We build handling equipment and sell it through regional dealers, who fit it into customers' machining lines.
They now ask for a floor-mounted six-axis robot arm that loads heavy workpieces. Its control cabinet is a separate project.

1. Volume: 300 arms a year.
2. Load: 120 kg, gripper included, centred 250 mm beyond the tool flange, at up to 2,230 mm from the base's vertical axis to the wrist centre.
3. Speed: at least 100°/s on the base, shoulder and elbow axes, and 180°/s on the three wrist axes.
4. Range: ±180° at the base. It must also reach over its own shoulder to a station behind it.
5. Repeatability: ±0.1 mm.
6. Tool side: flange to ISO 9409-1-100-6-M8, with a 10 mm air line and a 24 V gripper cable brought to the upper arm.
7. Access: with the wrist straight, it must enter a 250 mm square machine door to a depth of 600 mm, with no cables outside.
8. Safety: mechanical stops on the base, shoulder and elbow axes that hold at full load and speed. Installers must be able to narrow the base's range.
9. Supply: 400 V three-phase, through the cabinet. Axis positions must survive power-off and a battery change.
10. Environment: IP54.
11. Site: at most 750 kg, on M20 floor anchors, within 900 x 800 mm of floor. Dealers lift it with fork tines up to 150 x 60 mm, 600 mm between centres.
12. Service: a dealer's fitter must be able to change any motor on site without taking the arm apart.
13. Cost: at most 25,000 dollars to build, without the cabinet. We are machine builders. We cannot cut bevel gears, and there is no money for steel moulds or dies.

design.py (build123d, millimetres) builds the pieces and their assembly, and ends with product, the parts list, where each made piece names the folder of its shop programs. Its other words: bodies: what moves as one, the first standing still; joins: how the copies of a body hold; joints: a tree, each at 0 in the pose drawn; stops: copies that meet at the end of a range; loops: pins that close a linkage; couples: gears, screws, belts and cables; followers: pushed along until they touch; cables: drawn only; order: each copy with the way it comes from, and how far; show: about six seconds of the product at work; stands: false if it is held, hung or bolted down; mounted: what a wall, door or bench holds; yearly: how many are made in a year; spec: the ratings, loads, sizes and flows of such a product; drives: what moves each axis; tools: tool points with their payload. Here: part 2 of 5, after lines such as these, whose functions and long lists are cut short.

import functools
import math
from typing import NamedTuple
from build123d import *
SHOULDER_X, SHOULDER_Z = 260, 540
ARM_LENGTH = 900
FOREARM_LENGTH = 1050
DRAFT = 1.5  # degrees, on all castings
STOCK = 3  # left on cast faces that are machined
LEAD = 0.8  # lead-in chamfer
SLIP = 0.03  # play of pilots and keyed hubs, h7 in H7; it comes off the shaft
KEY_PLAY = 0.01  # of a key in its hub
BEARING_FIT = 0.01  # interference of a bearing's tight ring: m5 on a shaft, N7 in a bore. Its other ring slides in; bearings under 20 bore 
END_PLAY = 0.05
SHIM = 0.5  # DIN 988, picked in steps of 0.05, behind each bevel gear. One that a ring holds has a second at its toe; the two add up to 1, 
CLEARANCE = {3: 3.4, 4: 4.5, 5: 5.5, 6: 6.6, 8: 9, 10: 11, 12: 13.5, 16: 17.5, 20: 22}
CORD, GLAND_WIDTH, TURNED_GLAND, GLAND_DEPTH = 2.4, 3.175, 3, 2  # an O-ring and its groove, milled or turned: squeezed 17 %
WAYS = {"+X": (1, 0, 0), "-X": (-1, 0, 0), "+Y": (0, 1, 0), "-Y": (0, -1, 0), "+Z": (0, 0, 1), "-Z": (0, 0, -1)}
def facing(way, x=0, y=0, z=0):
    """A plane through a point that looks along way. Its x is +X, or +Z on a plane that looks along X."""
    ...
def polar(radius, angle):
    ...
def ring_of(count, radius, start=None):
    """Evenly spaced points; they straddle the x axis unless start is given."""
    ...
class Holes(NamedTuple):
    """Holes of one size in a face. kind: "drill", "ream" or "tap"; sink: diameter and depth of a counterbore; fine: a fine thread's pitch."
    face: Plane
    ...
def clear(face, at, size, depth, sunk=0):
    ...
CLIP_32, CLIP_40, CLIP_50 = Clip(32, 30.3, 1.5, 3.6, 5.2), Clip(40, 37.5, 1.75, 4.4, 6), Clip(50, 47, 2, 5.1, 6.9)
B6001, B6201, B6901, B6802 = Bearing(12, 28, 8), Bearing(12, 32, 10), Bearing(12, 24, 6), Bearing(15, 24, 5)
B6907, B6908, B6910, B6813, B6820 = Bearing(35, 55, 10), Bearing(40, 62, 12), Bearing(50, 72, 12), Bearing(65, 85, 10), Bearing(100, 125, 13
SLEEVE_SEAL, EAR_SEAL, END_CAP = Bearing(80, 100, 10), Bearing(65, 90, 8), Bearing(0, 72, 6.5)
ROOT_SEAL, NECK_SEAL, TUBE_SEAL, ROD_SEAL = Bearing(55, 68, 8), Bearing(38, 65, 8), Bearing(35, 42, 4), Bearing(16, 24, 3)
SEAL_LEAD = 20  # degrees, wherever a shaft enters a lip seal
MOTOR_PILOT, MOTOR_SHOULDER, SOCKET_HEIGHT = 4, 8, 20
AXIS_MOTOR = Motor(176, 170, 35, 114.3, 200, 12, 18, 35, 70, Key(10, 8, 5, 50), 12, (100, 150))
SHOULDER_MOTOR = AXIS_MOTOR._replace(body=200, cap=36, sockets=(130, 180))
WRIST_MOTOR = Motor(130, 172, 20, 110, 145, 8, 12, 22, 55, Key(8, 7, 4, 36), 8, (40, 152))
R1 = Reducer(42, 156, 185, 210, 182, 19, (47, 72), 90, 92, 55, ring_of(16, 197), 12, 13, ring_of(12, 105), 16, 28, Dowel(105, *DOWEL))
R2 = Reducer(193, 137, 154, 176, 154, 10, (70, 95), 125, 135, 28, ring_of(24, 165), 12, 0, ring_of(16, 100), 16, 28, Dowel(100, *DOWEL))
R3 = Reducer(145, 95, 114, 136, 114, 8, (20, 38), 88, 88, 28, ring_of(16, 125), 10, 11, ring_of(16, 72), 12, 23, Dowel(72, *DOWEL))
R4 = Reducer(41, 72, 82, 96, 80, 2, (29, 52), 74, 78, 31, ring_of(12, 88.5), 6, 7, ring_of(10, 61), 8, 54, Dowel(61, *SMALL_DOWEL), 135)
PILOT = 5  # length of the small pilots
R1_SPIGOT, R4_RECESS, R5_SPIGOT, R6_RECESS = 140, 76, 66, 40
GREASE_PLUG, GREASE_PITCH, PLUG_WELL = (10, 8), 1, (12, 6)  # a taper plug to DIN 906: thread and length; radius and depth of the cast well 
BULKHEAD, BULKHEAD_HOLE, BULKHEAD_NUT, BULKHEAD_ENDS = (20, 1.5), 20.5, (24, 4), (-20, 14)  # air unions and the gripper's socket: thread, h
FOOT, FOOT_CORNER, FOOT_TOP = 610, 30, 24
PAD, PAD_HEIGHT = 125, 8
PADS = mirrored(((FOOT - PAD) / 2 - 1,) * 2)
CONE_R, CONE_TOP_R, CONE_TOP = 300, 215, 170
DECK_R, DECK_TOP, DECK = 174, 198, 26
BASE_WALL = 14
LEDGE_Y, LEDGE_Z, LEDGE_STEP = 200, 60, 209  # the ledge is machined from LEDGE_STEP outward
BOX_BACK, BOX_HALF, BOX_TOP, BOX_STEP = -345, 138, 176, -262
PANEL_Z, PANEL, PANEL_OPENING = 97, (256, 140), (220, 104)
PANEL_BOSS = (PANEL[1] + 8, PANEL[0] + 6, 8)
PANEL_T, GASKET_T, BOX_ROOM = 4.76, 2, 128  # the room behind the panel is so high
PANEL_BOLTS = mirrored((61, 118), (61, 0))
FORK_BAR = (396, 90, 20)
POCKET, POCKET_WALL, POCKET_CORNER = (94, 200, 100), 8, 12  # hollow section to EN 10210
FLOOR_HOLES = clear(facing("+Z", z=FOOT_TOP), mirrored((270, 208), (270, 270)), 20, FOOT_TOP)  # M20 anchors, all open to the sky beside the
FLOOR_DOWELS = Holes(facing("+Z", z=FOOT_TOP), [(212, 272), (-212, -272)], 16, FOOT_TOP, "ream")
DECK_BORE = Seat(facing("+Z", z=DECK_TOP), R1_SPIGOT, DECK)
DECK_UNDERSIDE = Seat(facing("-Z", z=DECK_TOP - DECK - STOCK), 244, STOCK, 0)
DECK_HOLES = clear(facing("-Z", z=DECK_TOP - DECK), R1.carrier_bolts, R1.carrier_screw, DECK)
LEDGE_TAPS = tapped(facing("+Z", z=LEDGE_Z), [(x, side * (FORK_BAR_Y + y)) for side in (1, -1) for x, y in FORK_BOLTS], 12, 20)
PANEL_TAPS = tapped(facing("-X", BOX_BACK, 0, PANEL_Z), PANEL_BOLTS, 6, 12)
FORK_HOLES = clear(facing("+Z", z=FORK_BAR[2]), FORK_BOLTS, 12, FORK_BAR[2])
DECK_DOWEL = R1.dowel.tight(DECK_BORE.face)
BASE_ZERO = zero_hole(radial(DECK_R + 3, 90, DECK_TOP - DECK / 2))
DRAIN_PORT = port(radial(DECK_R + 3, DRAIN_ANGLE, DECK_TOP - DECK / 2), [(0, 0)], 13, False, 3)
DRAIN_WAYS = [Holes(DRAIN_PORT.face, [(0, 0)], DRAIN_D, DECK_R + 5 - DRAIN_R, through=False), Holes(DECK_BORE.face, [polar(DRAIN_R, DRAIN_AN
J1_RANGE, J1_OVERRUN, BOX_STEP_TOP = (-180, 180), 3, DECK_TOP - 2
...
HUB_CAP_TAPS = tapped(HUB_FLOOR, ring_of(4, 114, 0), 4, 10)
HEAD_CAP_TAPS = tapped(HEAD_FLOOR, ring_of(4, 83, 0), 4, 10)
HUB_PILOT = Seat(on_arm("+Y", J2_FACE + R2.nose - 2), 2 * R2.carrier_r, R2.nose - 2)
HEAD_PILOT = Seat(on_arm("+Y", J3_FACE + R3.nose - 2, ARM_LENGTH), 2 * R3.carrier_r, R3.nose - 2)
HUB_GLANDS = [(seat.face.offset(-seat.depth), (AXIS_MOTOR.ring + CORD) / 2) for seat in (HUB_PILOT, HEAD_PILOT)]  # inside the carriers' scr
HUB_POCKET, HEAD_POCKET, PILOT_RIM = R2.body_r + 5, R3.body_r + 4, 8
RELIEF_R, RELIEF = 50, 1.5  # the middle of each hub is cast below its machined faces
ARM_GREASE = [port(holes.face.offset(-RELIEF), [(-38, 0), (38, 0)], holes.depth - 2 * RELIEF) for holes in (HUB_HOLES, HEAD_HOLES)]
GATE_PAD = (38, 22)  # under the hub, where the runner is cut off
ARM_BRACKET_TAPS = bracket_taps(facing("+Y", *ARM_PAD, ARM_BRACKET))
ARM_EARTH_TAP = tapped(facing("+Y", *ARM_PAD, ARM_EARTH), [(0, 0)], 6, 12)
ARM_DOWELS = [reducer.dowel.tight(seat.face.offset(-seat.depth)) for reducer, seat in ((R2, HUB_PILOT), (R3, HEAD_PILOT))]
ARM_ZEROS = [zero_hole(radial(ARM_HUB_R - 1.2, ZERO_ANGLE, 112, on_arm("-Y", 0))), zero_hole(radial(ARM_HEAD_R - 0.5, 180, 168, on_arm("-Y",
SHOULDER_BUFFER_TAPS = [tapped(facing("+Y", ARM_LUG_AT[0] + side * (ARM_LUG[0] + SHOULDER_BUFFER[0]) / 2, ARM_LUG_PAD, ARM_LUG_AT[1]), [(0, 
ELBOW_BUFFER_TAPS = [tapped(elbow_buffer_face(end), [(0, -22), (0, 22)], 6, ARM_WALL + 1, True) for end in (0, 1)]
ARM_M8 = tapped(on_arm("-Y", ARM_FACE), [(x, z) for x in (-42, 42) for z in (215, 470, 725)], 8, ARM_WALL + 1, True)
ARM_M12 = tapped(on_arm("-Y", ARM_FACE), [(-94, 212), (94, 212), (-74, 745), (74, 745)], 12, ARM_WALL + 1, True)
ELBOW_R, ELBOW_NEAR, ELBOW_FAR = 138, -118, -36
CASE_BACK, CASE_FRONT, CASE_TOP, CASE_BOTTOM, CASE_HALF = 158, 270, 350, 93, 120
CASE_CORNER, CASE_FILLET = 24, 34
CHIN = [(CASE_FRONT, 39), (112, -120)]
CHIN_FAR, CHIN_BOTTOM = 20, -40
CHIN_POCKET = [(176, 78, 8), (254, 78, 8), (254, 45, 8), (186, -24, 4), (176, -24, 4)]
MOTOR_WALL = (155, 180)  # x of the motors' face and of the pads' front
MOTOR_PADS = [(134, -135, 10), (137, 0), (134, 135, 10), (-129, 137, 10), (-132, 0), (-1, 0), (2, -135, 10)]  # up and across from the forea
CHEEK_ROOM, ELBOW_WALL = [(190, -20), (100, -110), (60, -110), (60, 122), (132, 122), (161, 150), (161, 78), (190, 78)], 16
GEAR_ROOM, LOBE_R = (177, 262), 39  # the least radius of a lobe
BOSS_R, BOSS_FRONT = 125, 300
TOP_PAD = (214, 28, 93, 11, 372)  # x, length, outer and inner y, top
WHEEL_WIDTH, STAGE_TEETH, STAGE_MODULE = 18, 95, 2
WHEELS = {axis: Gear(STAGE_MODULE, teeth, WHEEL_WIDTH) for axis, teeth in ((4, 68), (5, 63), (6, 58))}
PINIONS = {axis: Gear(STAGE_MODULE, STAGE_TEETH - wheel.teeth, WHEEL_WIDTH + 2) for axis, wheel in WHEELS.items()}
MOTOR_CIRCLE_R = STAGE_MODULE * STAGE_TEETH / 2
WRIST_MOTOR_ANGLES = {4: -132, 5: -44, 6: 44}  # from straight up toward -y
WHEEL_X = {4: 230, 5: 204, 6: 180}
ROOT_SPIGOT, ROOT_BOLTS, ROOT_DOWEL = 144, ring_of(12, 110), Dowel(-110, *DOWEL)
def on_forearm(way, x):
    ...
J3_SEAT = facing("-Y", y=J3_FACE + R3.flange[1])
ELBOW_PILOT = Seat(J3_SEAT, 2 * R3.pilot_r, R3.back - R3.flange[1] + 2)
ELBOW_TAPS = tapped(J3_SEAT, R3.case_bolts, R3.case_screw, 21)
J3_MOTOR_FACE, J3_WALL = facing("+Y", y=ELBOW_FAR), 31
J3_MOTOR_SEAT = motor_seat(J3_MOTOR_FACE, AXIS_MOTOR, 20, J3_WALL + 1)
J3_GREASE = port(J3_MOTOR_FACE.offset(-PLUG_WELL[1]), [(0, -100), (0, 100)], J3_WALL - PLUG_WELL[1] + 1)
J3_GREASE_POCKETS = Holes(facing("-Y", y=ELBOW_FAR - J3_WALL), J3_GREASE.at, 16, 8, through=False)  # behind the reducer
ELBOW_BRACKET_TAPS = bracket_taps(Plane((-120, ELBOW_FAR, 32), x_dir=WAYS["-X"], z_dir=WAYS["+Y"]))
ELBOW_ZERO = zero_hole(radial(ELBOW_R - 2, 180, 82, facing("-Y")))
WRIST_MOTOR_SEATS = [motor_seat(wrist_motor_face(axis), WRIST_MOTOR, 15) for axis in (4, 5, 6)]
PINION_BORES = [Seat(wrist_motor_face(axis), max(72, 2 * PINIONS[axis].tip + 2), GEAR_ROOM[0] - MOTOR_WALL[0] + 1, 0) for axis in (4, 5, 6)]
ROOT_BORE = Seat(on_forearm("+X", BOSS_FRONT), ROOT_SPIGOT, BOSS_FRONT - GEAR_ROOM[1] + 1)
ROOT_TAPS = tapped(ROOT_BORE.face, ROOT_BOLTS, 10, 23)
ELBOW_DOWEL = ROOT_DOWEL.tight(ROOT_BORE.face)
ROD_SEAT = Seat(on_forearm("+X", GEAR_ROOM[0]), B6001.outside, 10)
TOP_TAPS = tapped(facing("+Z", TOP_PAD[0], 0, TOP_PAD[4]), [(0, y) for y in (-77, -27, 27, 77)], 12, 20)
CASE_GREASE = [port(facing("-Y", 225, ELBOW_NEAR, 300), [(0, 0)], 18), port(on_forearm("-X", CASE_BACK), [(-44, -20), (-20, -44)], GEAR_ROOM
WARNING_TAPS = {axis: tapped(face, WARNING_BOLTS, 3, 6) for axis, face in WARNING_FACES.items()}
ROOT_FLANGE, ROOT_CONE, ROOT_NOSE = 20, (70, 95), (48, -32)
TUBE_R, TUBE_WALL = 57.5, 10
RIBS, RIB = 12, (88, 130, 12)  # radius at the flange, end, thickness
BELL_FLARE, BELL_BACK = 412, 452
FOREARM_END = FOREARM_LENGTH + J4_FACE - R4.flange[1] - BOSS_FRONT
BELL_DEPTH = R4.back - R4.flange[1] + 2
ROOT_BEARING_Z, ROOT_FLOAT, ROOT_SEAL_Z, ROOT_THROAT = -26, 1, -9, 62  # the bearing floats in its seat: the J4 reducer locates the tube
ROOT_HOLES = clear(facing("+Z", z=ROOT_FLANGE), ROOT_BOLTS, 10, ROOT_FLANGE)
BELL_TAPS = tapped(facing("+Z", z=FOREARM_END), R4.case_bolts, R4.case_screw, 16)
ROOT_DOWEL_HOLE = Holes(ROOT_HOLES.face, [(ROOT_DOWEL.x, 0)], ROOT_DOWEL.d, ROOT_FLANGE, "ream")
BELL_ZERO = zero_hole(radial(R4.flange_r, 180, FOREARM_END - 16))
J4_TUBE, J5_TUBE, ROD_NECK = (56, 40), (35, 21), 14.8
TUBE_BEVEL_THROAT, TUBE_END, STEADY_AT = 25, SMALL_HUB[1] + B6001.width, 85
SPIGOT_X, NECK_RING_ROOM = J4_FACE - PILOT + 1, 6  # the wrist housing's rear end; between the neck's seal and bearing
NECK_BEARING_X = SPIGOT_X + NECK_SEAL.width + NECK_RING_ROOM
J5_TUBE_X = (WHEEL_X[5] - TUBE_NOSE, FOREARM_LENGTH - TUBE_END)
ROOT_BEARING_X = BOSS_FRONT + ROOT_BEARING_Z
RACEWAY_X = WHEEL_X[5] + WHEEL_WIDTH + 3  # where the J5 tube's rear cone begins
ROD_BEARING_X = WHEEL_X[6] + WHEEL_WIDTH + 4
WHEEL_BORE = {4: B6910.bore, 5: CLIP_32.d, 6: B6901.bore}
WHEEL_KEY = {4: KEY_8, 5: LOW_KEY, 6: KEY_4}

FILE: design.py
WHEEL_HUB = {4: (62, ROOT_BEARING_X - WHEEL_X[4]), 5: (0, WHEEL_WIDTH), 6: (19, ROD_BEARING_X - WHEEL_X[6])}
PINION_HUB = {1: 54, 4: 36, 5: 36, 6: 36}
# A hardened plate bridges each pinion's bore, and its screw (60 kN for M12, 26 kN for M8) clamps the hub to the shaft's shoulder; the plate then bears 570 MPa.
END_WASHER, END_WASHER_PLAY = {12: (45, 12), 8: (31, 8)}, 0.2
PINION_SINK = {1: 21, 4: 16, 5: 0, 6: 0}  # how deep the plate lies in the pinion


# ================================================================ features
def outline(points, on=Plane.XY):
    """A sketch through points (u, v), or (u, v, corner radius)."""
    with BuildSketch() as sketch:
        with BuildLine():
            Polyline([p[:2] for p in points], close=True)
        make_face()
        for u, v, *radius in points:
            if radius:
                fillet(sketch.vertices().sort_by_distance((u, v, 0))[0], radius[0])
    return on * sketch.sketch


def disc(radius, on=Plane.XY):
    with BuildSketch(on) as sketch:
        Circle(radius)
    return sketch.sketch


def oblong(length, width, corner, on=Plane.XY):
    return outline([(a * length / 2, b * width / 2, *[corner] * bool(corner)) for a, b in ((1, 1), (-1, 1), (-1, -1), (1, -1))], on)


def hull(*circles, on=Plane.XY):
    """A belt drawn tight round circles (u, v, radius), which are listed anticlockwise."""
    def normal(a, b):
        return math.degrees(math.atan2(b[1] - a[1], b[0] - a[0]) - math.acos((a[2] - b[2]) / math.dist(a[:2], b[:2])))

    def point(circle, angle):
        return Vector(*circle[:2]) + polar(circle[2], angle)

    with BuildSketch(on) as sketch:
        with BuildLine():
            for before, circle, after in zip(circles[-1:] + circles[:-1], circles, circles[1:] + circles[:1]):
                start, end = normal(before, circle), normal(circle, after)
                ThreePointArc(point(circle, start), point(circle, start + (end - start) % 360 / 2), point(circle, end))
                Line(point(circle, end), point(after, end))
        make_face()
    return sketch.sketch


def turned(section, on=Plane.XY, mode=Mode.ADD):
    """Revolves a half section of points (radius, height) about the plane's normal."""
    return revolve(outline(section, Plane(on.origin, on.x_dir, -on.y_dir)), Axis(on.origin, on.z_dir), mode=mode)


def barrel(radius, start, end, on=Plane.XY, mode=Mode.ADD):
    return extrude(disc(radius, on.offset(start)), end - start, mode=mode)


def drafted(sketch, way, *reaches, mode=Mode.ADD):
    """Draws a sketch on the parting out to each side, with the founder's draft."""
    for reach in reaches:
        extrude(sketch, abs(reach), dir=Vector(WAYS[way]) * math.copysign(1, reach), taper=DRAFT, mode=mode)


def stop_lug(face, length, width, height, root):
    """A drafted lug that stands on a flat face, with a fillet all round its root."""
    lug = extrude(oblong(length, width, 5, face), height, taper=DRAFT)
    foot = [edge.center() for edge in lug.edges().group_by(Axis(face.origin, face.z_dir))[0]]
    fillet([e for e in edges() if any((e.center() - point).length < 0.01 for point in foot)], root)


def stepped(start, *steps, lead=0.5):
    """One side of a turned section: steps (diameter, end) from start, with the corners of both ends broken."""
    points, z = [], start
    for d, end in steps:
        points += [(d / 2, z), (d / 2, end)]
        z = end
    (r0, z0), (r1, z1) = points[0], points[-1]
    return [(r0 - lead, z0), (r0, z0 + abs(lead)), *points[1:-1], (r1, z1 - abs(lead)), (r1 - lead, z1)]


def cone_length(small, large):
    """Of a seal's lead-in between two diameters."""
    return (large - small) / 2 / math.tan(math.radians(SEAL_LEAD))


def led_in(section, d, z, step):
    """A section whose seal track d begins at z with a cone, step smaller on the radius."""
    k = section.index((d / 2, z))
    return list(dict.fromkeys([*section[:k], (d / 2 - step, z), (d / 2, z + cone_length(d - 2 * step, d)), *section[k + 1:]]))


def bored(start, *steps):
    return stepped(start, *steps, lead=-0.5)


class Round(NamedTuple):
    """A turned piece: its outside and bore as points (radius, z) with z rising, and its ring grooves (clip, z)."""
    outside: list
    bore: list = ()
    grooves: list = ()

    def build(self):
        turned([*self.outside, *(self.bore or [(0, self.outside[0][1]), (0, self.outside[-1][1])])[::-1]])
        for clip, z in self.grooves:
            ring_groove(clip, z)


def ring_groove(clip, z):
    near, far = clip.groove / 2, clip.d / 2 + 0.2
    turned([(near, z), (far, z), (far, z + clip.width), (near, z + clip.width)], mode=Mode.SUBTRACT)


def drill(*patterns):
    for holes in patterns:
        r, depth, (sink_d, sink) = holes.d / 2, holes.drilled if holes.kind == "ream" else holes.depth, holes.sink
        core = holes.tap_drill / 2 if holes.kind == "tap" else r
        mouth = [(sink_d / 2, 0.5), (sink_d / 2, -sink), (r, -sink)] if sink else [(r, 0.5)]
        foot = [(0, -depth)] if holes.through else [(core, -depth), (core, -holes.drilled), (0, -holes.drilled - core * math.tan(math.radians(31)))]
        with BuildPart(mode=Mode.PRIVATE) as tool:
            turned(list(dict.fromkeys([(0, 0.5), *mouth, (r, -depth), *foot])))
        add([holes.face.location * Pos(u, v) * tool.part for u, v in holes.at], mode=Mode.SUBTRACT)


def bore(*seats):
    for face, d, depth, lead in seats:
        mouth = [(d / 2 + lead, 0), (d / 2, -lead)] if lead else [(d / 2, 0)]
        turned([(0, 0), *mouth, (d / 2, -depth), (0, -depth)], face, Mode.SUBTRACT)


def gland(face, radius, width=GLAND_WIDTH, depth=GLAND_DEPTH):
    """The groove of an O-ring in a face."""
    inner, outer = radius - width / 2, radius + width / 2
    turned([(inner, 0), (outer, 0), (outer, -depth), (inner, -depth)], face, Mode.SUBTRACT)


def pilot_gland(radius, z, width=GLAND_WIDTH):
    """The groove of an O-ring round a pilot."""
    turned([(r, z + side * width / 2) for r, side in ((radius - GLAND_DEPTH, -1), (radius + 1, -1), (radius + 1, 1), (radius - GLAND_DEPTH, 1))], mode=Mode.SUBTRACT)


def seat_motor(*seats):
    for pilot, groove, taps in seats:
        bore(pilot)
        gland(*groove)
        drill(taps)


def plug_wells(holes):
    radius, depth = PLUG_WELL
    for place in holes.places():
        turned([(0, 0), (radius, 0, 2), (radius + 1, 3 * depth), (0, 3 * depth)], Plane(place), Mode.SUBTRACT)


def key_shape(key, shaft_d, z, play=0):
    """The outline of a key whose middle is at z, on the floor of its seat on the +x side of a shaft."""
    with BuildSketch(facing("+X", shaft_d / 2 - key.sunk, 0, z)) as sketch:
        SlotOverall(key.length - play, key.w - play)
    return sketch.sketch


def keyseat(key, shaft_d, z):
    extrude(key_shape(key, shaft_d, z), key.h, mode=Mode.SUBTRACT)


def keyway_top(key, shaft_d):
    return key.top(shaft_d) + 0.3


def keyway(key, shaft_d, start, end):
    top, half = keyway_top(key, shaft_d), (key.w + KEY_PLAY) / 2
    extrude(outline([(0, -half), (top, -half), (top, half), (0, half)], Plane.XY.offset(start)), end - start, dir=WAYS["+Z"], mode=Mode.SUBTRACT)


def flank(module, teeth, backlash):
    """Radius and half angle of an involute tooth at its root, where the involute begins, halfway and at its tip."""
    pitch = module * teeth / 2
    base, root, tip = pitch * math.cos(math.radians(20)), pitch - 1.25 * module, pitch + module

    def half(r):
        roll = math.acos(min(1, base / r))
        return math.degrees((math.pi * module / 2 - backlash) / (2 * pitch) + math.tan(math.radians(20)) - math.radians(20) - math.tan(roll) + roll)

    low = max(base, root + 0.3 * module)
    return [(root, half(low) + math.degrees(0.12 * module / root)), *((r, half(r)) for r in (low, (low + tip) / 2, tip))]


def hob(gear, z):
    """Cuts the teeth of a spur gear from z upward; one tooth stands on +x."""
    root, low, middle, tip = flank(gear.module, gear.teeth, gear.backlash)
    step = 360 / gear.teeth
    with BuildLine(mode=Mode.PRIVATE) as gap:
        fall, rise = ([polar(r, step / 2 + side * (step / 2 - a)) for r, a in (root, low, middle, tip)] for side in (-1, 1))
        ThreePointArc(fall[1:])
        ThreePointArc(rise[1:])
        Polyline(fall[1], fall[0], rise[0], rise[1])
        Polyline(fall[3], polar(gear.tip + 1, tip[1]), polar(gear.tip + 1, step - tip[1]), rise[3])
    cutter = Solid.extrude(Face(gap.wire()), (0, 0, gear.width))
    add([Pos(0, 0, z) * Rot(0, 0, k * step) * cutter for k in range(gear.teeth)], mode=Mode.SUBTRACT)


# ================================================================ base
def band(width, start, end, skew=(0, 0), corner=0, on=Plane.XY):
    """A length of the circle on which J1's stop runs, between two angles. Each end is straight, and turned from the radius by its skew."""
    inner, outer = TRACK_R - width / 2, TRACK_R + width / 2

    def arc(radius):
        angles = [angle + turn - math.degrees(math.asin(polar(TRACK_R, turn)[1] / radius)) for angle, turn in zip((start, end), skew)]
        return [polar(radius, angle) for angle in (angles[0], sum(angles) / 2, angles[1])]

    with BuildSketch() as sketch:
        with BuildLine():
            for radius in (inner, outer):
                ThreePointArc(arc(radius))
            for k in (0, 2):
                Line(arc(inner)[k], arc(outer)[k])
        make_face()
        if corner:
            fillet(sketch.vertices(), corner)
    return on * sketch.sketch


def buffer_pocket(side):
    """Its far wall is square to the buffer. The trailing stop is put in through it."""
    ends = sorted([(side * LIP_ANGLE, 0), (side * (POCKET_MIDDLE + J1_BUFFER_ANGLE), -side * J1_BUFFER_ANGLE)])
    return band(TRACK[0], ends[0][0], ends[1][0], (ends[0][1], ends[1][1]), TRACK_CORNER, TRACK_FACE)


@functools.cache
def base_body():
    with BuildPart() as body:
        parting = Plane.XY.offset(PAD_HEIGHT)
        turned([(0, PAD_HEIGHT), (CONE_R, PAD_HEIGHT), (CONE_R - 1, FOOT_TOP), (CONE_TOP_R, CONE_TOP, 12), (DECK_R + 4, CONE_TOP + 3, 5), (DECK_R, DECK_TOP, 4), (0, DECK_TOP)])
        drafted(outline(TRACK_BOSS, parting), "+Z", BOX_STEP_TOP - PAD_HEIGHT)
        for side in (1, -1):  # the ledges that carry the fork bars
            gutter = [(LEDGE_Z, side * LEDGE_STEP), (LEDGE_Z - STOCK, side * (LEDGE_STEP - STOCK)), (LEDGE_Z - STOCK, side * LEDGE_Y, 3)]
            ledge = [*gutter, (DECK_TOP, side * (LEDGE_Y - 4)), (DECK_TOP, side * FOOT), (LEDGE_Z, side * FOOT)]
            extrude(outline(ledge, facing("-X")), FOOT, both=True, mode=Mode.SUBTRACT)
        drafted(oblong(FOOT, FOOT, FOOT_CORNER, parting), "+Z", FOOT_TOP - PAD_HEIGHT)
        for back, half, top in ((BOX_BACK, BOX_HALF, BOX_TOP), (BOX_STEP, BOX_HALF - 6, BOX_STEP_TOP)):
            drafted(outline([(back, -half, 10), (-90, -half), (-90, half), (back, half, 10)], parting), "+Z", top - PAD_HEIGHT)
        extrude(oblong(*PANEL_BOSS, PANEL_TAPS.face), -2 * BASE_WALL)
        for x, y in PADS:
            drafted(oblong(PAD, PAD, FOOT_CORNER, facing("+Z", x, y, PAD_HEIGHT)), "+Z", -PAD_HEIGHT)
    return body.part


@functools.cache
def base_room():
    near, far, low = TRACK_RIB
    with BuildPart() as rib:
        revolve(outline([(near - 15, TRACK_FLOOR), (near, low, 8), (far, low), (far, TRACK_FLOOR)], Plane.XZ.rotated((0, 0, TRACK_RIB_ARC[0]))), Axis.Z, TRACK_RIB_ARC[1])
        split(bisect_by=facing("+X", TRACK_RIB_BACK))
    with BuildPart() as room:
        inner, under = BOTTOM_OPENING_R, DECK_UNDERSIDE.face.origin.Z
        turned([(0, -20), (inner, -20), (inner, FOOT_TOP, 20), (CONE_TOP_R - 9, CONE_TOP - BASE_WALL, 12), (DECK_R - BASE_WALL, CONE_TOP - BASE_WALL + 2, 8), (DECK_R - 24, under, 8), (0, under)])
        for side in (1, -1):
            ledge = [(LEDGE_Z - 30, side * (LEDGE_Y - BASE_WALL), 12), (DECK_TOP, side * (LEDGE_Y - BASE_WALL - 4)), (DECK_TOP, side * FOOT), (LEDGE_Z - 30, side * FOOT)]
            extrude(outline(ledge, facing("-X")), FOOT, both=True, mode=Mode.SUBTRACT)
        barrel(R1_SPIGOT / 2 - STOCK, 0, DECK_TOP + 40)
        extrude(oblong(*PANEL_OPENING[::-1], 12, PANEL_TAPS.face.offset(10)), BOX_BACK + 100)
        extrude(oblong(BOX_ROOM, 2 * (BOX_HALF - BASE_WALL - 3), 14, PANEL_TAPS.face.offset(-22)), BOX_BACK + 150)
        add(rib.part, mode=Mode.SUBTRACT)
    return room.part


def make_base():
    with BuildPart() as base:
        add(base_body())
        add(base_room(), mode=Mode.SUBTRACT)
        bore(DECK_BORE, DECK_UNDERSIDE, BOTTOM_SEAT)
        drill(FLOOR_HOLES, FLOOR_DOWELS, DECK_HOLES, DECK_DOWEL, LEDGE_TAPS, PANEL_TAPS, BOTTOM_TAPS, *BASE_BRACKET_TAPS, BASE_EARTH_TAP, BASE_ZERO, DRAIN_PORT, *DRAIN_WAYS)
        for side in (-1, 1):
            extrude(buffer_pocket(side), DECK_TOP - TRACK_FLOOR, dir=WAYS["+Z"], mode=Mode.SUBTRACT)
        for width, height in (TRACK, (TRACK_THROAT, DECK_TOP - TRACK_FLOOR)):
            extrude(band(width, -POCKET_MIDDLE, POCKET_MIDDLE, on=TRACK_FACE), height, dir=WAYS["+Z"], mode=Mode.SUBTRACT)
        drill(SWITCH_TAPS, SWITCH_GLAND_TAP, *J1_BUFFER_TAPS)
    return base.part


class Tooth(NamedTuple):
    """A tooth of J1's stop, on +x: its half angle, the height at which it has that angle, and the heights of its root and tip."""
    angle: float
    z: float
    root: float
    tip: float

    def flank(self, side):
        """A plane square to a flank, with x away from the tooth and y along z."""
        return Plane(polar(TRACK_R, side * self.angle), x_dir=polar(side, side * self.angle + 90), z_dir=polar(side, side * self.angle))

    def out(self, z):
        """How far a flank lies from that plane's origin at a height."""
        return (self.z - z) * math.tan(math.radians(TOOTH_SLOPE))

    def cut(self):
        gap = [(self.out(self.tip), self.tip), (self.out(self.root), self.root, TOOTH_FILLET), (TRACK_R, self.root), (TRACK_R, self.tip)]
        for side in (1, -1):
            extrude(outline(gap, self.flank(side)), TRACK[0], both=True, mode=Mode.SUBTRACT)


DOG = Tooth(DOG_TOOTH, DOG_Z - TOOTH_Z, DOG_FOOT, DOG_Z - TOOTH_Z + TOOTH_OVERLAP / 2)
TRAILER = Tooth(TRAILER_TOOTH, TOOTH_Z - TRACK_FLOOR, TRAILER_BODY, TOOTH_Z - TRACK_FLOOR + TOOTH_OVERLAP / 2)
TRAILER_FOOT = TRACK[0] - TRACK_PLAY, TRACK[1] - TRACK_PLAY


def dog_outline():
    return band(TOOTH_WIDTH, -DOG_ANGLE, DOG_ANGLE, corner=DOG_CORNER)


def trailer_outline():
    """Its ends meet the buffers square."""
    return band(TRAILER_FOOT[0], -TRAILER_ANGLE, TRAILER_ANGLE, (-J1_BUFFER_ANGLE, J1_BUFFER_ANGLE), TRAILER_CORNER)


def make_stop_dog():
    """Its seat lies on z = 0, and the J1 axis is z."""
    d, length = DOG_BOSS
    with BuildPart() as dog:
        extrude(dog_outline(), DOG.tip, dir=WAYS["+Z"])
        DOG.cut()
        for at in DOG_HOLES.at:
            turned([(0, 0), (d / 2, 0), (d / 2, length - LEAD), (d / 2 - LEAD, length), (0, length)], facing("-Z", *at))
        drill(DOG_HOLES, TRIP_HOLE)
    return dog.part


def make_trailing_stop():
    """Its sole lies on z = 0, and the J1 axis is z."""
    with BuildPart() as stop:
        extrude(trailer_outline(), TRAILER.tip, dir=WAYS["+Z"])
        for side in (1, -1):
            near, far = (TRACK_R + side * width / 2 for width in (TOOTH_WIDTH, TRACK[0]))
            turned([(near, TRAILER_FOOT[1]), (far, TRAILER_FOOT[1]), (far, TRAILER.tip), (near, TRAILER.tip)], mode=Mode.SUBTRACT)
        TRAILER.cut()
    return stop.part


def make_j1_buffer():
    length, side = J1_BUFFER
    with BuildPart() as tube:
        section, hollow = facing("+X", z=side / 2), side - 2 * J1_BUFFER_WALL
        extrude(oblong(side, side, J1_BUFFER_CORNER, section), length / 2, both=True)
        extrude(oblong(hollow, hollow, J1_BUFFER_CORNER - J1_BUFFER_WALL, section), length, both=True, mode=Mode.SUBTRACT)
        drill(J1_BUFFER_HOLES)
    return tube.part


BOTTOM_HOLES = clear(facing("+Z", z=BOTTOM_T), BOTTOM_BOLTS, 4, BOTTOM_T)


def make_bottom_cover():
    with BuildPart() as cover:
        barrel(BOTTOM_R, 0, BOTTOM_T)
        drill(BOTTOM_HOLES)
    return cover.part


def make_bottom_gasket():
    with BuildPart() as gasket:
        barrel(BOTTOM_R, 0, GASKET_T)
        barrel(BOTTOM_OPENING_R, 0, GASKET_T, mode=Mode.SUBTRACT)
        drill(clear(facing("+Z", z=GASKET_T), BOTTOM_BOLTS, 4, GASKET_T))
    return gasket.part


def make_fork_bar():
    with BuildPart() as bar:
        extrude(oblong(*FORK_BAR[:2], 0), FORK_BAR[2])
        drill(FORK_HOLES)
    return bar.part

def make_fork_pocket():
    length, width, height = POCKET
    with BuildPart() as pocket:
        extrude(oblong(height, width, POCKET_CORNER, facing("+X")), length / 2, both=True)
        extrude(oblong(height - 2 * POCKET_WALL, width - 2 * POCKET_WALL, POCKET_CORNER - POCKET_WALL, facing("+X")), length, both=True, mode=Mode.SUBTRACT)
    return pocket.part


def make_connector_panel():
    with BuildPart() as panel:
        extrude(oblong(*PANEL[::-1], 8), PANEL_T)
        for at, _, opening, _ in (POWER_INLET, SIGNAL_INLET):
            extrude(oblong(*opening, 2, facing("+Z", *at)), PANEL_T, mode=Mode.SUBTRACT)
        drill(PANEL_HOLES, INLET_TAPS, STANDOFF_HOLES, BATTERY_TAPS, LEAD_HOLE, AIR_HOLE, EARTH_HOLE)
    return panel.part


def make_panel_gasket():
    with BuildPart() as gasket:
        extrude(oblong(*PANEL[::-1], 8), GASKET_T)
        extrude(oblong(*PANEL_OPENING[::-1], 12), GASKET_T, mode=Mode.SUBTRACT)
        drill(clear(facing("+Z", z=GASKET_T), PANEL_BOLTS, 6, GASKET_T))
    return gasket.part


def make_battery_cover():
    with BuildPart() as cover:
        extrude(oblong(*BATTERY_BOX[:3]), BATTERY_BOX[3])
        chamfer(cover.edges().group_by(Axis.Z)[-1], BATTERY_CHAMFER)
        extrude(oblong(*BATTERY_ROOM[:3]), BATTERY_ROOM[3], mode=Mode.SUBTRACT)
        drill(BATTERY_HOLES)
    return cover.part


def make_battery_gasket():
    with BuildPart() as gasket:
        extrude(oblong(*BATTERY_BOX[:3]), BATTERY_GASKET_T)
        extrude(oblong(*BATTERY_ROOM[:3]), BATTERY_GASKET_T, mode=Mode.SUBTRACT)
        drill(clear(facing("+Z", z=BATTERY_GASKET_T), BATTERY_BOLTS, 4, BATTERY_GASKET_T))
    return gasket.part


BRACKET_HOLES = clear(facing("+Z", z=BRACKET_T), BRACKET_BOLTS, 6, BRACKET_T)
SHELF, ELBOW_EYE = facing("-Y", 0, 0, BRACKET_EYE[1]), facing("+Z", 0, REACH_EYE, REACH - BRACKET_T)
OUTLET_HOLES = Holes(facing("-Y", y=-BRACKET_T), [(0, z) for z in OUTLETS], BULKHEAD_HOLE, BRACKET_T)


def slit_eye(on=Plane.XY):
    """A grommet's eye, open toward +y."""
    with BuildSketch(on) as eye:
        Circle(BRACKET_EYE[0] / 2)
        Rectangle(BRACKET_SLIT, BRACKET_EYE[0], align=(Align.CENTER, Align.MIN))
    return eye.sketch


def make_harness_bracket():
    t = BRACKET_T
    with BuildPart() as bracket:
        section = [(0, BRACKET_FOOT), (0, 0, BRACKET_BEND + t), (BRACKET_SHELF, 0), (BRACKET_SHELF, t), (t, t, BRACKET_BEND), (t, BRACKET_FOOT)]
        extrude(outline(section, facing("+X")), BRACKET_WIDTH / 2, both=True)
        fillet(bracket.edges().filter_by(Axis.Y).group_by(Axis.Z)[-1], BRACKET_CORNER)
        extrude(slit_eye(SHELF), t, mode=Mode.SUBTRACT)
        drill(BRACKET_HOLES)
    return bracket.part


def make_elbow_bracket():
    t, inside, outside = BRACKET_T, BRACKET_BEND, BRACKET_BEND + BRACKET_T
    with BuildPart() as bracket:
        section = [(0, BRACKET_FOOT), (0, 0, outside), (REACH - t, 0, inside), (REACH - t, -REACH_FLANGE), (REACH, -REACH_FLANGE), (REACH, t, outside), (t, t, inside), (t, BRACKET_FOOT)]
        extrude(outline(section, facing("+X")), BRACKET_WIDTH / 2, both=True)
        fillet(bracket.edges().filter_by(Axis.Z).group_by(Axis.Y)[-1], BRACKET_CORNER)
        extrude(slit_eye(ELBOW_EYE), t, mode=Mode.SUBTRACT)
        drill(BRACKET_HOLES, OUTLET_HOLES)
    return bracket.part


def make_battery_board():
    with BuildPart() as board:
        extrude(oblong(*BOARD, 0), BOARD_T)
        drill(Holes(facing("+Z", z=BOARD_T), BOARD_BOLTS, 3.2, BOARD_T))
        along, across, d = CELL_PEG
        drill(Holes(facing("+Z", z=BOARD_T), [(side * along, row - side * across) for row in CELL_ROWS for side in (1, -1)], d, BOARD_T))
    return board.part


# ================================================================ J1 drive
SLEEVE = Round([*stepped(0, SLEEVE_FLANGE, (SLEEVE_SEAL.bore, SLEEVE_LENGTH), lead=1)[:-2], (SLEEVE_SEAL.bore / 2, SLEEVE_LENGTH - cone_length(SLEEVE_NOSE, SLEEVE_SEAL.bore)), (SLEEVE_NOSE / 2, SLEEVE_LENGTH)],
               bored(0, (SLEEVE_BORE, SLEEVE_LENGTH)))
LINER_TOP = SLEEVE_LENGTH + LINER_LIP[1]
LINER_LOOSE, LINER_TIGHT, LINER_STEP = SLEEVE_BORE - LINER_FIT[0], SLEEVE_BORE + LINER_FIT[1], SLEEVE_LENGTH - LINER_FIT[2]
LINER_OUTSIDE = stepped(-LINER_TAIL, (LINER_LOOSE, LINER_STEP), (LINER_TIGHT, SLEEVE_LENGTH), (LINER_LIP[0], LINER_TOP), lead=0.3)
LINER = Round([*LINER_OUTSIDE[:2], (LINER_LOOSE / 2, LINER_STEP - cone_length(LINER_LOOSE, LINER_TIGHT)), *LINER_OUTSIDE[3:]],
              [(LINER_BORE / 2 + 1.3, -LINER_TAIL), (LINER_BORE / 2, 0), (LINER_BORE / 2, LINER_TOP - LINER_TAIL), (LINER_BORE / 2 + 1.3, LINER_TOP)])
CENTRE_BLANK = Round(stepped(0, (2 * CENTRE_WHEEL.tip, CENTRE_WHEEL.width), CENTRE_HUB, (B6820.bore + BEARING_FIT, CENTRE_HUB[1] + B6820.width)),
                     bored(0, (CENTRE_PILOT, PILOT + 1), (CENTRE_BORE, CENTRE_HUB[1] + B6820.width)))


def make_cable_sleeve():
    with BuildPart() as sleeve:
        SLEEVE.build()
        pilot_gland(SLEEVE_SEAL.bore / 2, SLEEVE_RING_Z, TURNED_GLAND)
        drill(SLEEVE_HOLES)
    return sleeve.part


def make_sleeve_liner():
    with BuildPart() as liner:
        LINER.build()
    return liner.part


def make_centre_wheel():
    with BuildPart() as wheel:
        CENTRE_BLANK.build()
        hob(CENTRE_WHEEL, 0)
        drill(CENTRE_BOLTS, CENTRE_WINDOWS)
    return wheel.part


def pinion_sizes(axis):
    """Gear, motor, where the teeth begin and the pinion's length, from the shoulder of the motor's shaft."""
    if axis == 1:
        start = J1_MOTOR_Z - MOTOR_SHOULDER - CENTRE_WHEEL_Z - (CENTRE_WHEEL.width + J1_PINION.width) / 2
        return J1_PINION, AXIS_MOTOR, start, start + J1_PINION.width
    gear = PINIONS[axis]
    start = WHEEL_X[axis] - (gear.width - WHEEL_WIDTH) / 2 - MOTOR_WALL[0] - MOTOR_SHOULDER
    return gear, WRIST_MOTOR, start, max(start + gear.width, WRIST_MOTOR.reach - MOTOR_SHOULDER + 3)


def pinion_blank(axis):
    gear, motor, start, length = pinion_sizes(axis)
    steps = [(PINION_HUB[axis], start), (2 * gear.tip, start + gear.width)] + [(PINION_HUB[axis], length)] * (length > start + gear.width)
    sink = [(END_WASHER[motor.end_screw][0] + END_WASHER_PLAY, length)] * bool(PINION_SINK[axis])
    return Round(stepped(0, *steps), bored(0, (motor.shaft, length - PINION_SINK[axis]), *sink))


def make_pinion(axis):
    gear, motor, start, length = pinion_sizes(axis)
    with BuildPart() as pinion:
        pinion_blank(axis).build()
        hob(gear, start)
        keyway(motor.key, motor.shaft, 0, length)
    return pinion.part


def washer_blank(screw):
    d, t = END_WASHER[screw]
    return Round(stepped(0, (d, t), lead=LEAD), bored(0, (CLEARANCE[screw], t)))


def make_pinion_washer(screw):
    with BuildPart() as washer:
        washer_blank(screw).build()
    return washer.part


# ================================================================ turret
def scoop(grow=0):
    """Cuts the room in which the lower arm's hub turns."""
    turned([(0, -DRUM_NEAR - grow), (SCOOP_R + grow, -DRUM_NEAR - grow, 6 + grow), (SCOOP_R + grow + 6, RING_R + 20), (0, RING_R + 20)], on_shoulder("-Y", 0), Mode.SUBTRACT)


@functools.cache
def turret_body():
    parting, centre = facing("-Y"), Vector(SHOULDER_X, SHOULDER_Z)
    foot, back, meets = STRUT
    with BuildSketch(parting) as side:
        with BuildLine():
            ThreePointArc(foot, back, centre + polar(DRUM_R, meets))
            ThreePointArc(centre + polar(DRUM_R, meets), centre + polar(DRUM_R, 0), centre + polar(DRUM_R, -75))
            Polyline(centre + polar(DRUM_R, -75), (RING_R - 30, RING_TOP - 48), (foot[0], RING_TOP - 48), foot)
        make_face()
    high, margin = DRUM_NEAR - STOP_LUG_Y, 2 * (LUG_FILLET + 3)
    with BuildPart() as rear:  # its root runs through the strut, and deepens the window's lintel
        root = stop_lug_face(0).offset(-high)
        drafted(oblong(STOP_LUG[0] + margin, STOP_LUG[1] + margin, 14, root.offset(DRUM_NEAR)), "+Y", DRUM_NEAR)
        stop_lug(root, *STOP_LUG, high, LUG_FILLET)
    with BuildPart() as front:
        root = stop_lug_face(1).offset(-high)
        extrude(oblong(3 * STOP_LUG[0], 3 * STOP_LUG[1], 0, root), DRUM_NEAR)
        stop_lug(root, *STOP_LUG, high, LUG_FILLET)
        drafted(outline(STOP_EAR, on_shoulder("-Y", 0)), "+Y", STOP_LUG_Y, mode=Mode.INTERSECT)
    with BuildPart() as upright:
        drafted(side.sketch, "+Y", DRUM_NEAR, DRUM_FAR)
        fillet([e for y in (DRUM_NEAR, DRUM_FAR) for e in upright.edges().filter_by_position(Axis.Y, y - 0.1, y + 0.1)], 5)
        for reach in (DRUM_NEAR, DRUM_FAR):
            extrude(outline(WINDOW, parting), abs(reach), dir=(0, reach, 0), taper=-DRAFT, mode=Mode.SUBTRACT)
        proud, high = DRUM_PAD
        drafted(oblong(4 * proud, high, 2, facing("-Y", SHOULDER_X + DRUM_R - proud, 0, SHOULDER_Z)), "+Y", *DRUM_PAD_Y)
        add([rear.part, front.part])
    with BuildPart() as body:
        turned([(0, RING_BOTTOM), (RING_R, RING_BOTTOM), (RING_R, RING_TOP, 8), (DOME[0], DOME[1], 120), (0, DOME[2])])
        scoop()
        add(upright.part)
        barrel(CABLE_WELL / 2 + 12, DOME[1], WINDOW[0][1] - 3)
        width, _, edge, under = MOTOR_PAD
        top = J1_MOTOR_Z + STOCK + 5
        drafted(outline([(-width / 2, under, 12), (width / 2, under, 12), (width / 2, top), (-width / 2, top)], facing("-Y", y=DRUM_FAR - 6)), "+Y", edge - DRUM_FAR + 6)
        plug_wells(DRUM_GREASE)
    return body.part


@functools.cache
def turret_room():
    # The gear room over the J1 reducer, as cored
    pilot, wall, top = R1.pilot_r - STOCK, RING_R - RING_WALL, RING_BOTTOM + RING_FLANGE
    boss, ceiling, well = CENTRE_BEARING_Z - STOCK, DOME[1] - RING_WALL - 2, WINDOW[0][1] + 12
    with BuildPart() as room:
        turned([(0, RING_BOTTOM - 40), (pilot, RING_BOTTOM - 40), (pilot, top - 1), (wall, top + 6, 10), (wall, RING_TOP - 10, 12), (DOME[0] - 5, ceiling - 2, 30), (84, ceiling, 10), (78, boss, 5), (0, boss)])
        scoop(RING_WALL)
        for side in UPRIGHT_ROOMS:
            extrude(outline(side, facing("-Y", y=DRUM_NEAR + UPRIGHT_WALL)), DRUM_FAR - DRUM_NEAR - 2 * UPRIGHT_WALL, dir=WAYS["+Y"])
        for u, v in AXIS_MOTOR.bolts:
            if v < 0:
                barrel(TAP_BOSS[0], TAP_BOSS[1], DOME[1], facing("+Z", u, J1_MOTOR_Y + v), Mode.SUBTRACT)
        barrel(*PINION_POCKET, facing("+Z", y=J1_MOTOR_Y))
        barrel(CABLE_WELL / 2, boss, well)
        barrel(STRUT_HOLE[0] / 2, well - 1, SHOULDER_Z + 140, facing("+Z", y=STRUT_HOLE[1]))
    return room.part


@functools.cache
def drum_room():
    # The room of the J2 reducer, as cast
    mouth, pilot, throat, floor = DRUM_MOUTH.d / 2 - STOCK, R2.pilot_r - STOCK, SHOULDER_MOTOR.pilot / 2 - STOCK, J2_MOTOR_Y - J2_WALL
    seat = DRUM_PILOT.face.origin.Y - STOCK
    with BuildPart() as room:
        turned([(0, DRUM_NEAR - 30), (mouth, DRUM_NEAR - 30), (mouth, seat), (pilot, seat), (pilot, floor, 6), (throat, floor), (throat, DRUM_FAR + 30), (0, DRUM_FAR + 30)], on_shoulder("+Y", 0))
    return room.part


def make_turret():
    with BuildPart() as turret:
        add(turret_body())
        add([turret_room(), drum_room()], mode=Mode.SUBTRACT)
        extrude(oblong(MOTOR_PAD[0], MOTOR_PAD[2], 0, facing("+Z", 0, MOTOR_PAD[1] + MOTOR_PAD[2] / 2, J1_MOTOR_Z)), 4 * STOCK, mode=Mode.SUBTRACT)
        bore(TURRET_PILOT, TURRET_BOSS, TURRET_BEARING, TURRET_SEAL, TURRET_WELL, J1_PINION_BORE)
        bore(DRUM_MOUTH, DRUM_PILOT, DRUM_BACK)
        seat_motor(J1_MOTOR_SEAT, J2_MOTOR_SEAT)
        drill(TOOLING_HOLES, TOOLING_SINKS, *DRUM_TOOLING, TURRET_TAPS, DRUM_TAPS, DRUM_GREASE, *TURRET_GREASE, *TURRET_ZEROS, WARNING_TAPS[2])
    return turret.part


# ================================================================ lower arm
def arm_outline(y, at_hub, at_waist, at_head):
    """The arm's outline at y, drawn in from its widest by so much at the hub, the waist and the head."""
    leave, meet = ARM_TANGENTS
    hub, head, top = ARM_HUB_R - at_hub, ARM_HEAD_R - at_head, Vector(0, ARM_LENGTH)

    def inset(z):
        share = abs(2 * z / ARM_LENGTH - 1) ** 2
        return at_waist + share * ((at_hub if 2 * z < ARM_LENGTH else at_head) - at_waist)

    points = [Vector(*polar(hub, leave)), *(Vector(half - inset(z), z) for half, z in ARM_FLANK), top + polar(head, meet)]
    with BuildSketch(on_arm("-Y", y)) as sketch:
        with BuildLine():
            for side in (1, -1):
                Spline([(side * p.X, p.Y) for p in points], tangents=[(side * u, v) for u, v in (polar(1, leave + 90), polar(1, meet + 90))])
            ThreePointArc(points[0], (0, -hub), (-points[0].X, points[0].Y))
            ThreePointArc(points[-1], top + (0, head), (-points[-1].X, points[-1].Y))
        make_face()
    return sketch.sketch


def behind_arm(wall=0):
    """Cuts away all that lies behind the arm's back."""
    points = [(r, y - wall, blend) for r, y, blend in ARM_BACK_LINE]
    turned([(0, ARM_HUB_BACK - wall), *points, (2 * ARM_LENGTH, ARM_BACK - wall), (2 * ARM_LENGTH, 0), (0, 0)], Plane((0, 0, 0), WAYS["-Z"], WAYS["+Y"]), Mode.SUBTRACT)


@functools.cache
def arm_body():
    lean = (ARM_HUB_BACK + 2 - ARM_PARTING) * math.tan(math.radians(DRAFT))
    with BuildPart() as back:
        loft([arm_outline(*ARM_LEVELS[-1]), arm_outline(ARM_HUB_BACK + 2, lean, lean, lean)], ruled=True)
        behind_arm()
        flanks = [face for face in back.faces() if abs(face.normal_at().Y) < 0.1]
        fillet([e for face in flanks for e in face.edges() if e.bounding_box().min.Y > ARM_PARTING + 1], ARM_EDGE)
    with BuildPart() as lug:
        (thick, long, high), pad = ARM_LUG, facing("+Y", ARM_LUG_AT[0], ARM_LUG_PAD, ARM_LUG_AT[1])
        extrude(oblong(thick + 2 * SHOULDER_BUFFER[0] + 4, long + 2 * LUG_FILLET + 2, 8, pad), ARM_BACK - ARM_LUG_PAD + 10, taper=-DRAFT)
        stop_lug(pad, thick - 2 * BUFFER_GAP, long, high, LUG_FILLET)
    with BuildPart() as body:
        loft([arm_outline(*level) for level in ARM_LEVELS])
        add(back.part)
        for (mouth, floor, depth), z in ((HUB_DISH, 0), (HEAD_DISH, ARM_LENGTH)):
            turned([(0, 1), (mouth, 1), (floor, -depth, 2), (0, -depth)], on_arm("-Y", ARM_FACE, z), Mode.SUBTRACT)
        drafted(oblong(GATE_PAD[0], 20, 0, on_arm("-Y", ARM_PARTING, 10 - ARM_HUB_R - 0.1)), "+Y", GATE_PAD[1])
        add(lug.part)
        thick, long, high = ELBOW_BUFFER
        corners = [taps.face.from_local_coords((side * (thick / 2 + BUFFER_GAP), v * side * long / 2)) for taps, side in zip(ELBOW_BUFFER_TAPS, (-1, 1)) for v in (1, -1)]
        extrude(outline([(corner.X, corner.Z, 3) for corner in corners], on_arm("-Y", ARM_BACK)), high, dir=WAYS["+Y"], taper=DRAFT)
        extrude(oblong(BRACKET_WIDTH + 4, BRACKET_FOOT + 8, 6, Plane(ARM_BRACKET_TAPS.face.location * Pos(0, -BRACKET_FOOT / 2))), ARM_PAD[1] - ARM_BACK + 4, dir=WAYS["-Y"], taper=-DRAFT)
        extrude(disc(12, ARM_EARTH_TAP.face), ARM_PAD[1] - ARM_BACK + 4, dir=WAYS["-Y"], taper=-DRAFT)
        for radius, pilot in ((HUB_POCKET, HUB_PILOT), (HEAD_POCKET, HEAD_PILOT)):
            rim = pilot.d / 2 + PILOT_RIM
            turned([(0, 0), (rim, 0), (rim + 1, -PILOT_RIM, 3), (radius, -PILOT_RIM, 3), (radius + 2, 60), (0, 60)], pilot.face, Mode.SUBTRACT)
        for seat in (HUB_CAP_SEAT, HEAD_CAP_SEAT, HUB_PILOT, HEAD_PILOT):
            turned([(0, 1), (RELIEF_R + 2, 1), (RELIEF_R, -seat.depth - RELIEF, 2), (0, -seat.depth - RELIEF)], seat.face, Mode.SUBTRACT)
    return body.part


@functools.cache
def arm_room():
    """The core between the two hubs, with the slots through which it is held."""
    with BuildPart() as room:
        loft([arm_outline(y, *[ARM_WALL + inset] * 3) for y, inset in ((ARM_FACE + ARM_WALL, 6), (ARM_HUB_BACK, 3))], ruled=True)
        behind_arm(ARM_WALL + 1)
        extrude(oblong(2 * ARM_HUB_R, ARM_ROOM[1] - ARM_ROOM[0], 0, on_arm("-Y", 0, sum(ARM_ROOM) / 2)), -ARM_FACE, mode=Mode.INTERSECT)
        for radius, z in zip(ARM_ROOM_CLEAR, (0, ARM_LENGTH)):
            barrel(radius, 0, -ARM_FACE, on_arm("-Y", 0, z), Mode.SUBTRACT)
        extrude(oblong(2 * ARM_HUB_R, ARM_RIB[0], 0, on_arm("+Y", ARM_RIB[1], ARM_LUG_AT[1])), -ARM_RIB[1], mode=Mode.SUBTRACT)
        for z in ARM_SLOTS:
            extrude(oblong(*ARM_SLOT[::-1], ARM_SLOT[1] / 2 - 0.1, on_arm("-Y", ARM_FACE + ARM_WALL + 1, z)), ARM_WALL + 21)
    return room.part


def make_lower_arm():
    with BuildPart() as arm:
        add(arm_body())
        add(arm_room(), mode=Mode.SUBTRACT)
        bore(HUB_CAP_SEAT, HEAD_CAP_SEAT, HUB_PILOT, HEAD_PILOT)
        for groove in HUB_GLANDS:
            gland(*groove)
        drill(HUB_HOLES, HEAD_HOLES, HUB_CAP_TAPS, HEAD_CAP_TAPS, ARM_M8, ARM_M12, ARM_BRACKET_TAPS, ARM_EARTH_TAP, *ARM_GREASE)
        drill(*ARM_DOWELS, *ARM_ZEROS, *SHOULDER_BUFFER_TAPS, *ELBOW_BUFFER_TAPS)
    return arm.part


def buffer_holes(size, taps):
    return clear(facing("+Z", z=size[2]), taps.at, taps.d, size[2], size[2] - BUFFER_GRIP)


def make_buffer(size, taps, bevel=0):
    with BuildPart() as block:
        extrude(oblong(*size[:2], 0), size[2])
        if bevel:
            chamfer(block.edges().filter_by(Axis.Y).group_by(Axis.Z)[0], bevel)
        drill(buffer_holes(size, taps))
    return block.part


def cap_holes(taps):
    return clear(facing("+Z", z=CAP_T), taps.at, taps.d, CAP_T)


def make_cap(radius, taps):
    with BuildPart() as cap:
        barrel(radius, 0, CAP_T)
        drill(cap_holes(taps))
    return cap.part


# ================================================================ elbow
@functools.cache
def elbow_side():
    """The near half of the elbow, drawn from its parting."""
    knee, toe = CHIN
    with BuildSketch(facing("-Y")) as side:
        with BuildLine():
            Polyline((0, ELBOW_R), (CASE_BACK - CASE_FILLET, ELBOW_R), (CASE_BACK, ELBOW_R + CASE_FILLET), (CASE_BACK, CASE_TOP), (CASE_FRONT, CASE_TOP), knee, toe)
            ThreePointArc((0, ELBOW_R), (-ELBOW_R, 0), polar(ELBOW_R, -100))
            ThreePointArc(polar(ELBOW_R, -100), (48, -ELBOW_R - 4), toe)
        make_face()
    with BuildPart() as near:
        drafted(side.sketch, "+Y", ELBOW_NEAR)
        fillet(near.edges().filter_by_position(Axis.Y, ELBOW_NEAR - 1, ELBOW_NEAR + 1).sort_by(Axis.Z)[-1], CASE_CORNER)
    return near.part

@functools.cache
def elbow_body():
    parting, (knee, toe) = facing("-Y"), CHIN
    heel = knee[0] + (CHIN_BOTTOM - knee[1]) * (toe[0] - knee[0]) / (toe[1] - knee[1])
    with BuildPart() as far:
        drafted(outline([(CASE_BACK, CASE_BOTTOM), (CASE_FRONT, CASE_BOTTOM), (CASE_FRONT, CASE_TOP), (CASE_BACK, CASE_TOP)], parting), "+Y", CASE_HALF)
        fillet(far.edges().filter_by(Axis.X).group_by(Axis.Y)[-1], CASE_CORNER)
        drafted(outline([(CASE_BACK, CHIN_BOTTOM), (heel, CHIN_BOTTOM), knee, (CASE_FRONT, CASE_BOTTOM + 10), (CASE_BACK, CASE_BOTTOM + 10)], parting), "+Y", CHIN_FAR)
    with BuildPart() as body:
        add(elbow_side())
        reach = 2 * CASE_TOP
        extrude(outline([(-reach, -reach), (reach, -reach), (reach, CHIN_BOTTOM), (CASE_BACK, CHIN_BOTTOM, 12), (CASE_BACK, reach), (-reach, reach)], parting), -ELBOW_FAR, dir=WAYS["-Y"], mode=Mode.SUBTRACT)
        add(far.part)
        barrel(R3.flange_r - 2, -3, 0, J3_SEAT)
        turned([(0, CASE_FRONT - 24), (BOSS_R - 8, CASE_FRONT - 24), (BOSS_R, CASE_FRONT - 6, 10), (BOSS_R, BOSS_FRONT), (0, BOSS_FRONT)], on_forearm("+X", 0))
        extrude(outline(MOTOR_PADS, on_forearm("-X", MOTOR_WALL[0])), MOTOR_WALL[1] - MOTOR_WALL[0], dir=WAYS["+X"])
        x, length, outer, inner, top = TOP_PAD
        for side in (1, -1):
            extrude(oblong(length, outer - inner, 0, facing("+Z", x, side * (outer + inner) / 2, top)), CASE_TOP - 8 - top)
        low, high, start, end, tip = ELBOW_LUG
        with BuildSketch(facing("-Y", y=tip)) as lug:
            with BuildLine():
                for radius in (low, high):
                    ThreePointArc([polar(radius, a) for a in (start, (start + end) / 2, end)])
                for angle in (start, end):
                    Line(polar(low, angle), polar(high, angle))
            make_face()
            fillet(lug.vertices(), 5)
        extrude(lug.sketch, ELBOW_NEAR + 2 - tip, dir=WAYS["+Y"], taper=-DRAFT)
        plug_wells(J3_GREASE)
    return body.part


@functools.cache
def chin_room():
    with BuildPart() as room:
        floor = facing("-Y", y=ELBOW_NEAR + ELBOW_WALL)
        with BuildSketch(floor) as cheek:
            add(outline(CHEEK_ROOM))
            Circle(ELBOW_R, mode=Mode.SUBTRACT)
            offset(amount=-4)
            offset(amount=4)
        extrude(cheek.sketch, ELBOW_FAR - ELBOW_NEAR - 2 * ELBOW_WALL, dir=WAYS["+Y"])
        extrude(outline(CHIN_POCKET, floor), CHIN_FAR - ELBOW_NEAR + 24, dir=WAYS["+Y"], taper=-DRAFT)
    return room.part


@functools.cache
def gear_room():
    # The room of the three wheels and their pinions, as cored
    lobes = [(*polar(MOTOR_CIRCLE_R, angle), max(LOBE_R, PINIONS[axis].tip + 3)) for axis, angle in WRIST_MOTOR_ANGLES.items()] + [(*polar(MOTOR_CIRCLE_R, 140), LOBE_R)]
    with BuildPart() as room:
        extrude(hull(*lobes, on=on_forearm("+X", GEAR_ROOM[0])), GEAR_ROOM[1] - GEAR_ROOM[0])
        barrel(ROOT_SPIGOT / 2 - STOCK, GEAR_ROOM[1] - 1, BOSS_FRONT + 50, on_forearm("+X", 0))
    return room.part


@functools.cache
def elbow_room():
    # The room of the J3 reducer, as cast
    pilot, throat, floor = R3.pilot_r - STOCK, AXIS_MOTOR.pilot / 2 - STOCK, ELBOW_FAR - J3_WALL
    with BuildPart() as room:
        turned([(0, ELBOW_NEAR - 30), (pilot, ELBOW_NEAR - 30), (pilot, floor, 4), (throat, floor), (throat, 0), (0, 0)], facing("+Y"))
    return room.part


def make_elbow():
    with BuildPart() as elbow:
        add(elbow_body())
        add([gear_room(), elbow_room(), chin_room()], mode=Mode.SUBTRACT)
        bore(ELBOW_PILOT, *PINION_BORES, ROOT_BORE, ROD_SEAT)
        seat_motor(J3_MOTOR_SEAT, *WRIST_MOTOR_SEATS)
        drill(ELBOW_TAPS, ROOT_TAPS, TOP_TAPS, J3_GREASE_POCKETS, J3_GREASE, ELBOW_BRACKET_TAPS, *CASE_GREASE, ELBOW_DOWEL, ELBOW_ZERO)
        drill(*(WARNING_TAPS[axis] for axis in (3, 4, 5, 6)))
    return elbow.part


def wheel_blank(axis):
    (hub, length), tips = WHEEL_HUB[axis], 2 * WHEELS[axis].tip
    steps = [(tips, WHEEL_WIDTH), (hub, length - END_PLAY)] if hub else [(tips, length - END_PLAY)]
    return Round(stepped(0, *steps), bored(0, (WHEEL_BORE[axis] + SLIP, length - END_PLAY)))


WHEEL_WINDOWS = {axis: Holes(facing("-Z"), ring_of(8, wheel.r - 19), 18, WHEEL_WIDTH) for axis, wheel in WHEELS.items()}


def make_wheel(axis):
    with BuildPart() as wheel:
        wheel_blank(axis).build()
        hob(WHEELS[axis], 0)
        keyway(WHEEL_KEY[axis], WHEEL_BORE[axis], 0, WHEEL_HUB[axis][1])
        drill(WHEEL_WINDOWS[axis])
    return wheel.part


# ================================================================ forearm
ROOT_SPIGOT_R, ROOT_RING_R = (ROOT_SPIGOT - SLIP) / 2, ROOT_SPIGOT / 2 - GLAND_DEPTH
ROOT_RING_Z = -7
ROOT_OUTSIDE = [(ROOT_NOSE[0] - 1, ROOT_NOSE[1]), (ROOT_NOSE[0], ROOT_NOSE[1] + 1), (ROOT_NOSE[0], -12), (ROOT_SPIGOT_R - 1, -12), (ROOT_SPIGOT_R, -11), (ROOT_SPIGOT_R, 0), (BOSS_R - 1, 0), (BOSS_R, 1)]
ROOT_SHOULDER_Z, ROOT_FLOOR_Z = ROOT_BEARING_Z + B6910.width + ROOT_FLOAT, ROOT_SEAL_Z + ROOT_SEAL.width
ROOT_INSIDE = [(B6910.outside / 2 + LEAD, ROOT_NOSE[1]), (B6910.outside / 2, ROOT_NOSE[1] + LEAD), (B6910.outside / 2, ROOT_SHOULDER_Z), (ROOT_SEAL.outside / 2 + LEAD, ROOT_SHOULDER_Z),
               (ROOT_SEAL.outside / 2, ROOT_SHOULDER_Z + LEAD), (ROOT_SEAL.outside / 2, ROOT_FLOOR_Z), (ROOT_THROAT / 2, ROOT_FLOOR_Z)]
BELL_INSIDE = [(R4.pilot_r - 4, FOREARM_END - BELL_DEPTH), (R4.pilot_r, FOREARM_END - BELL_DEPTH), (R4.pilot_r, FOREARM_END - LEAD), (R4.pilot_r + LEAD, FOREARM_END)]
FOREARM_SKIN = [(ROOT_CONE[0], ROOT_FLANGE, 6), (TUBE_R, ROOT_CONE[1], 200), (TUBE_R, BELL_FLARE, 40), (R4.pilot_r, BELL_BACK - 1, 6), (R4.flange_r, BELL_BACK, 5)]
FOREARM_CORE = [(ROOT_THROAT / 2, ROOT_FLOOR_Z + 4), (TUBE_R - TUBE_WALL + 4, 18, 10), (TUBE_R - TUBE_WALL, ROOT_CONE[1]), (TUBE_R - TUBE_WALL, BELL_FLARE + 4, 40), (R4.pilot_r - 4, BELL_BACK + 14, 8)]


def forearm_ribs():
    radius, end, thickness = RIB
    for k in range(RIBS):
        upright = Plane((0, 0, 0), x_dir=(*polar(1, k * 360 / RIBS), 0), z_dir=(*polar(1, k * 360 / RIBS - 90), 0))
        extrude(outline([(TUBE_R - 4, ROOT_FLANGE - 1), (radius, ROOT_FLANGE - 1), (radius, ROOT_FLANGE + 6, 8), (TUBE_R - 4, end + 10)], upright), thickness / 2, both=True)


def make_forearm():
    with BuildPart() as forearm:
        turned([*ROOT_OUTSIDE, (BOSS_R, ROOT_FLANGE - 1), (BOSS_R - 1, ROOT_FLANGE), *FOREARM_SKIN, (R4.flange_r, FOREARM_END), *BELL_INSIDE[::-1], *FOREARM_CORE[::-1], *ROOT_INSIDE[::-1]])
        forearm_ribs()
        pilot_gland(ROOT_SPIGOT / 2, ROOT_RING_Z, TURNED_GLAND)
        drill(ROOT_HOLES, ROOT_DOWEL_HOLE, BELL_TAPS, BELL_ZERO)
    return forearm.part


def before(clip, z):
    """The groove of a ring that bears on a face at z from below."""
    return clip, z - clip.width


# The three shafts stand along z as they lie along x, from the J3 axis.
J4_JOURNAL, J5_JOURNAL, NECK_JOURNAL, SMALL_JOURNAL, STEADY_JOURNAL = (bearing.bore + BEARING_FIT for bearing in (B6910, B6907, B6908, B6001, B6802))
J4_TRACK_X = (ROOT_BEARING_X + B6910.width, BOSS_FRONT + ROOT_FLOOR_Z + 4)
NECK_RING_X, STEADY_RING_X, ROD_SEATS = FOREARM_LENGTH + NECK_BEARING_X - SHIM, FOREARM_LENGTH - STEADY_AT + SHIM, B6901.outside
J5_STEPS = [(CLIP_32.d, RACEWAY_X), (J5_TUBE[0], FOREARM_LENGTH + SPIGOT_X - 5), (NECK_SEAL.bore, NECK_RING_X - 4), (NECK_JOURNAL, FOREARM_LENGTH + NECK_BEARING_X + B6908.width + 1), (J5_JOURNAL, J5_TUBE_X[1])]
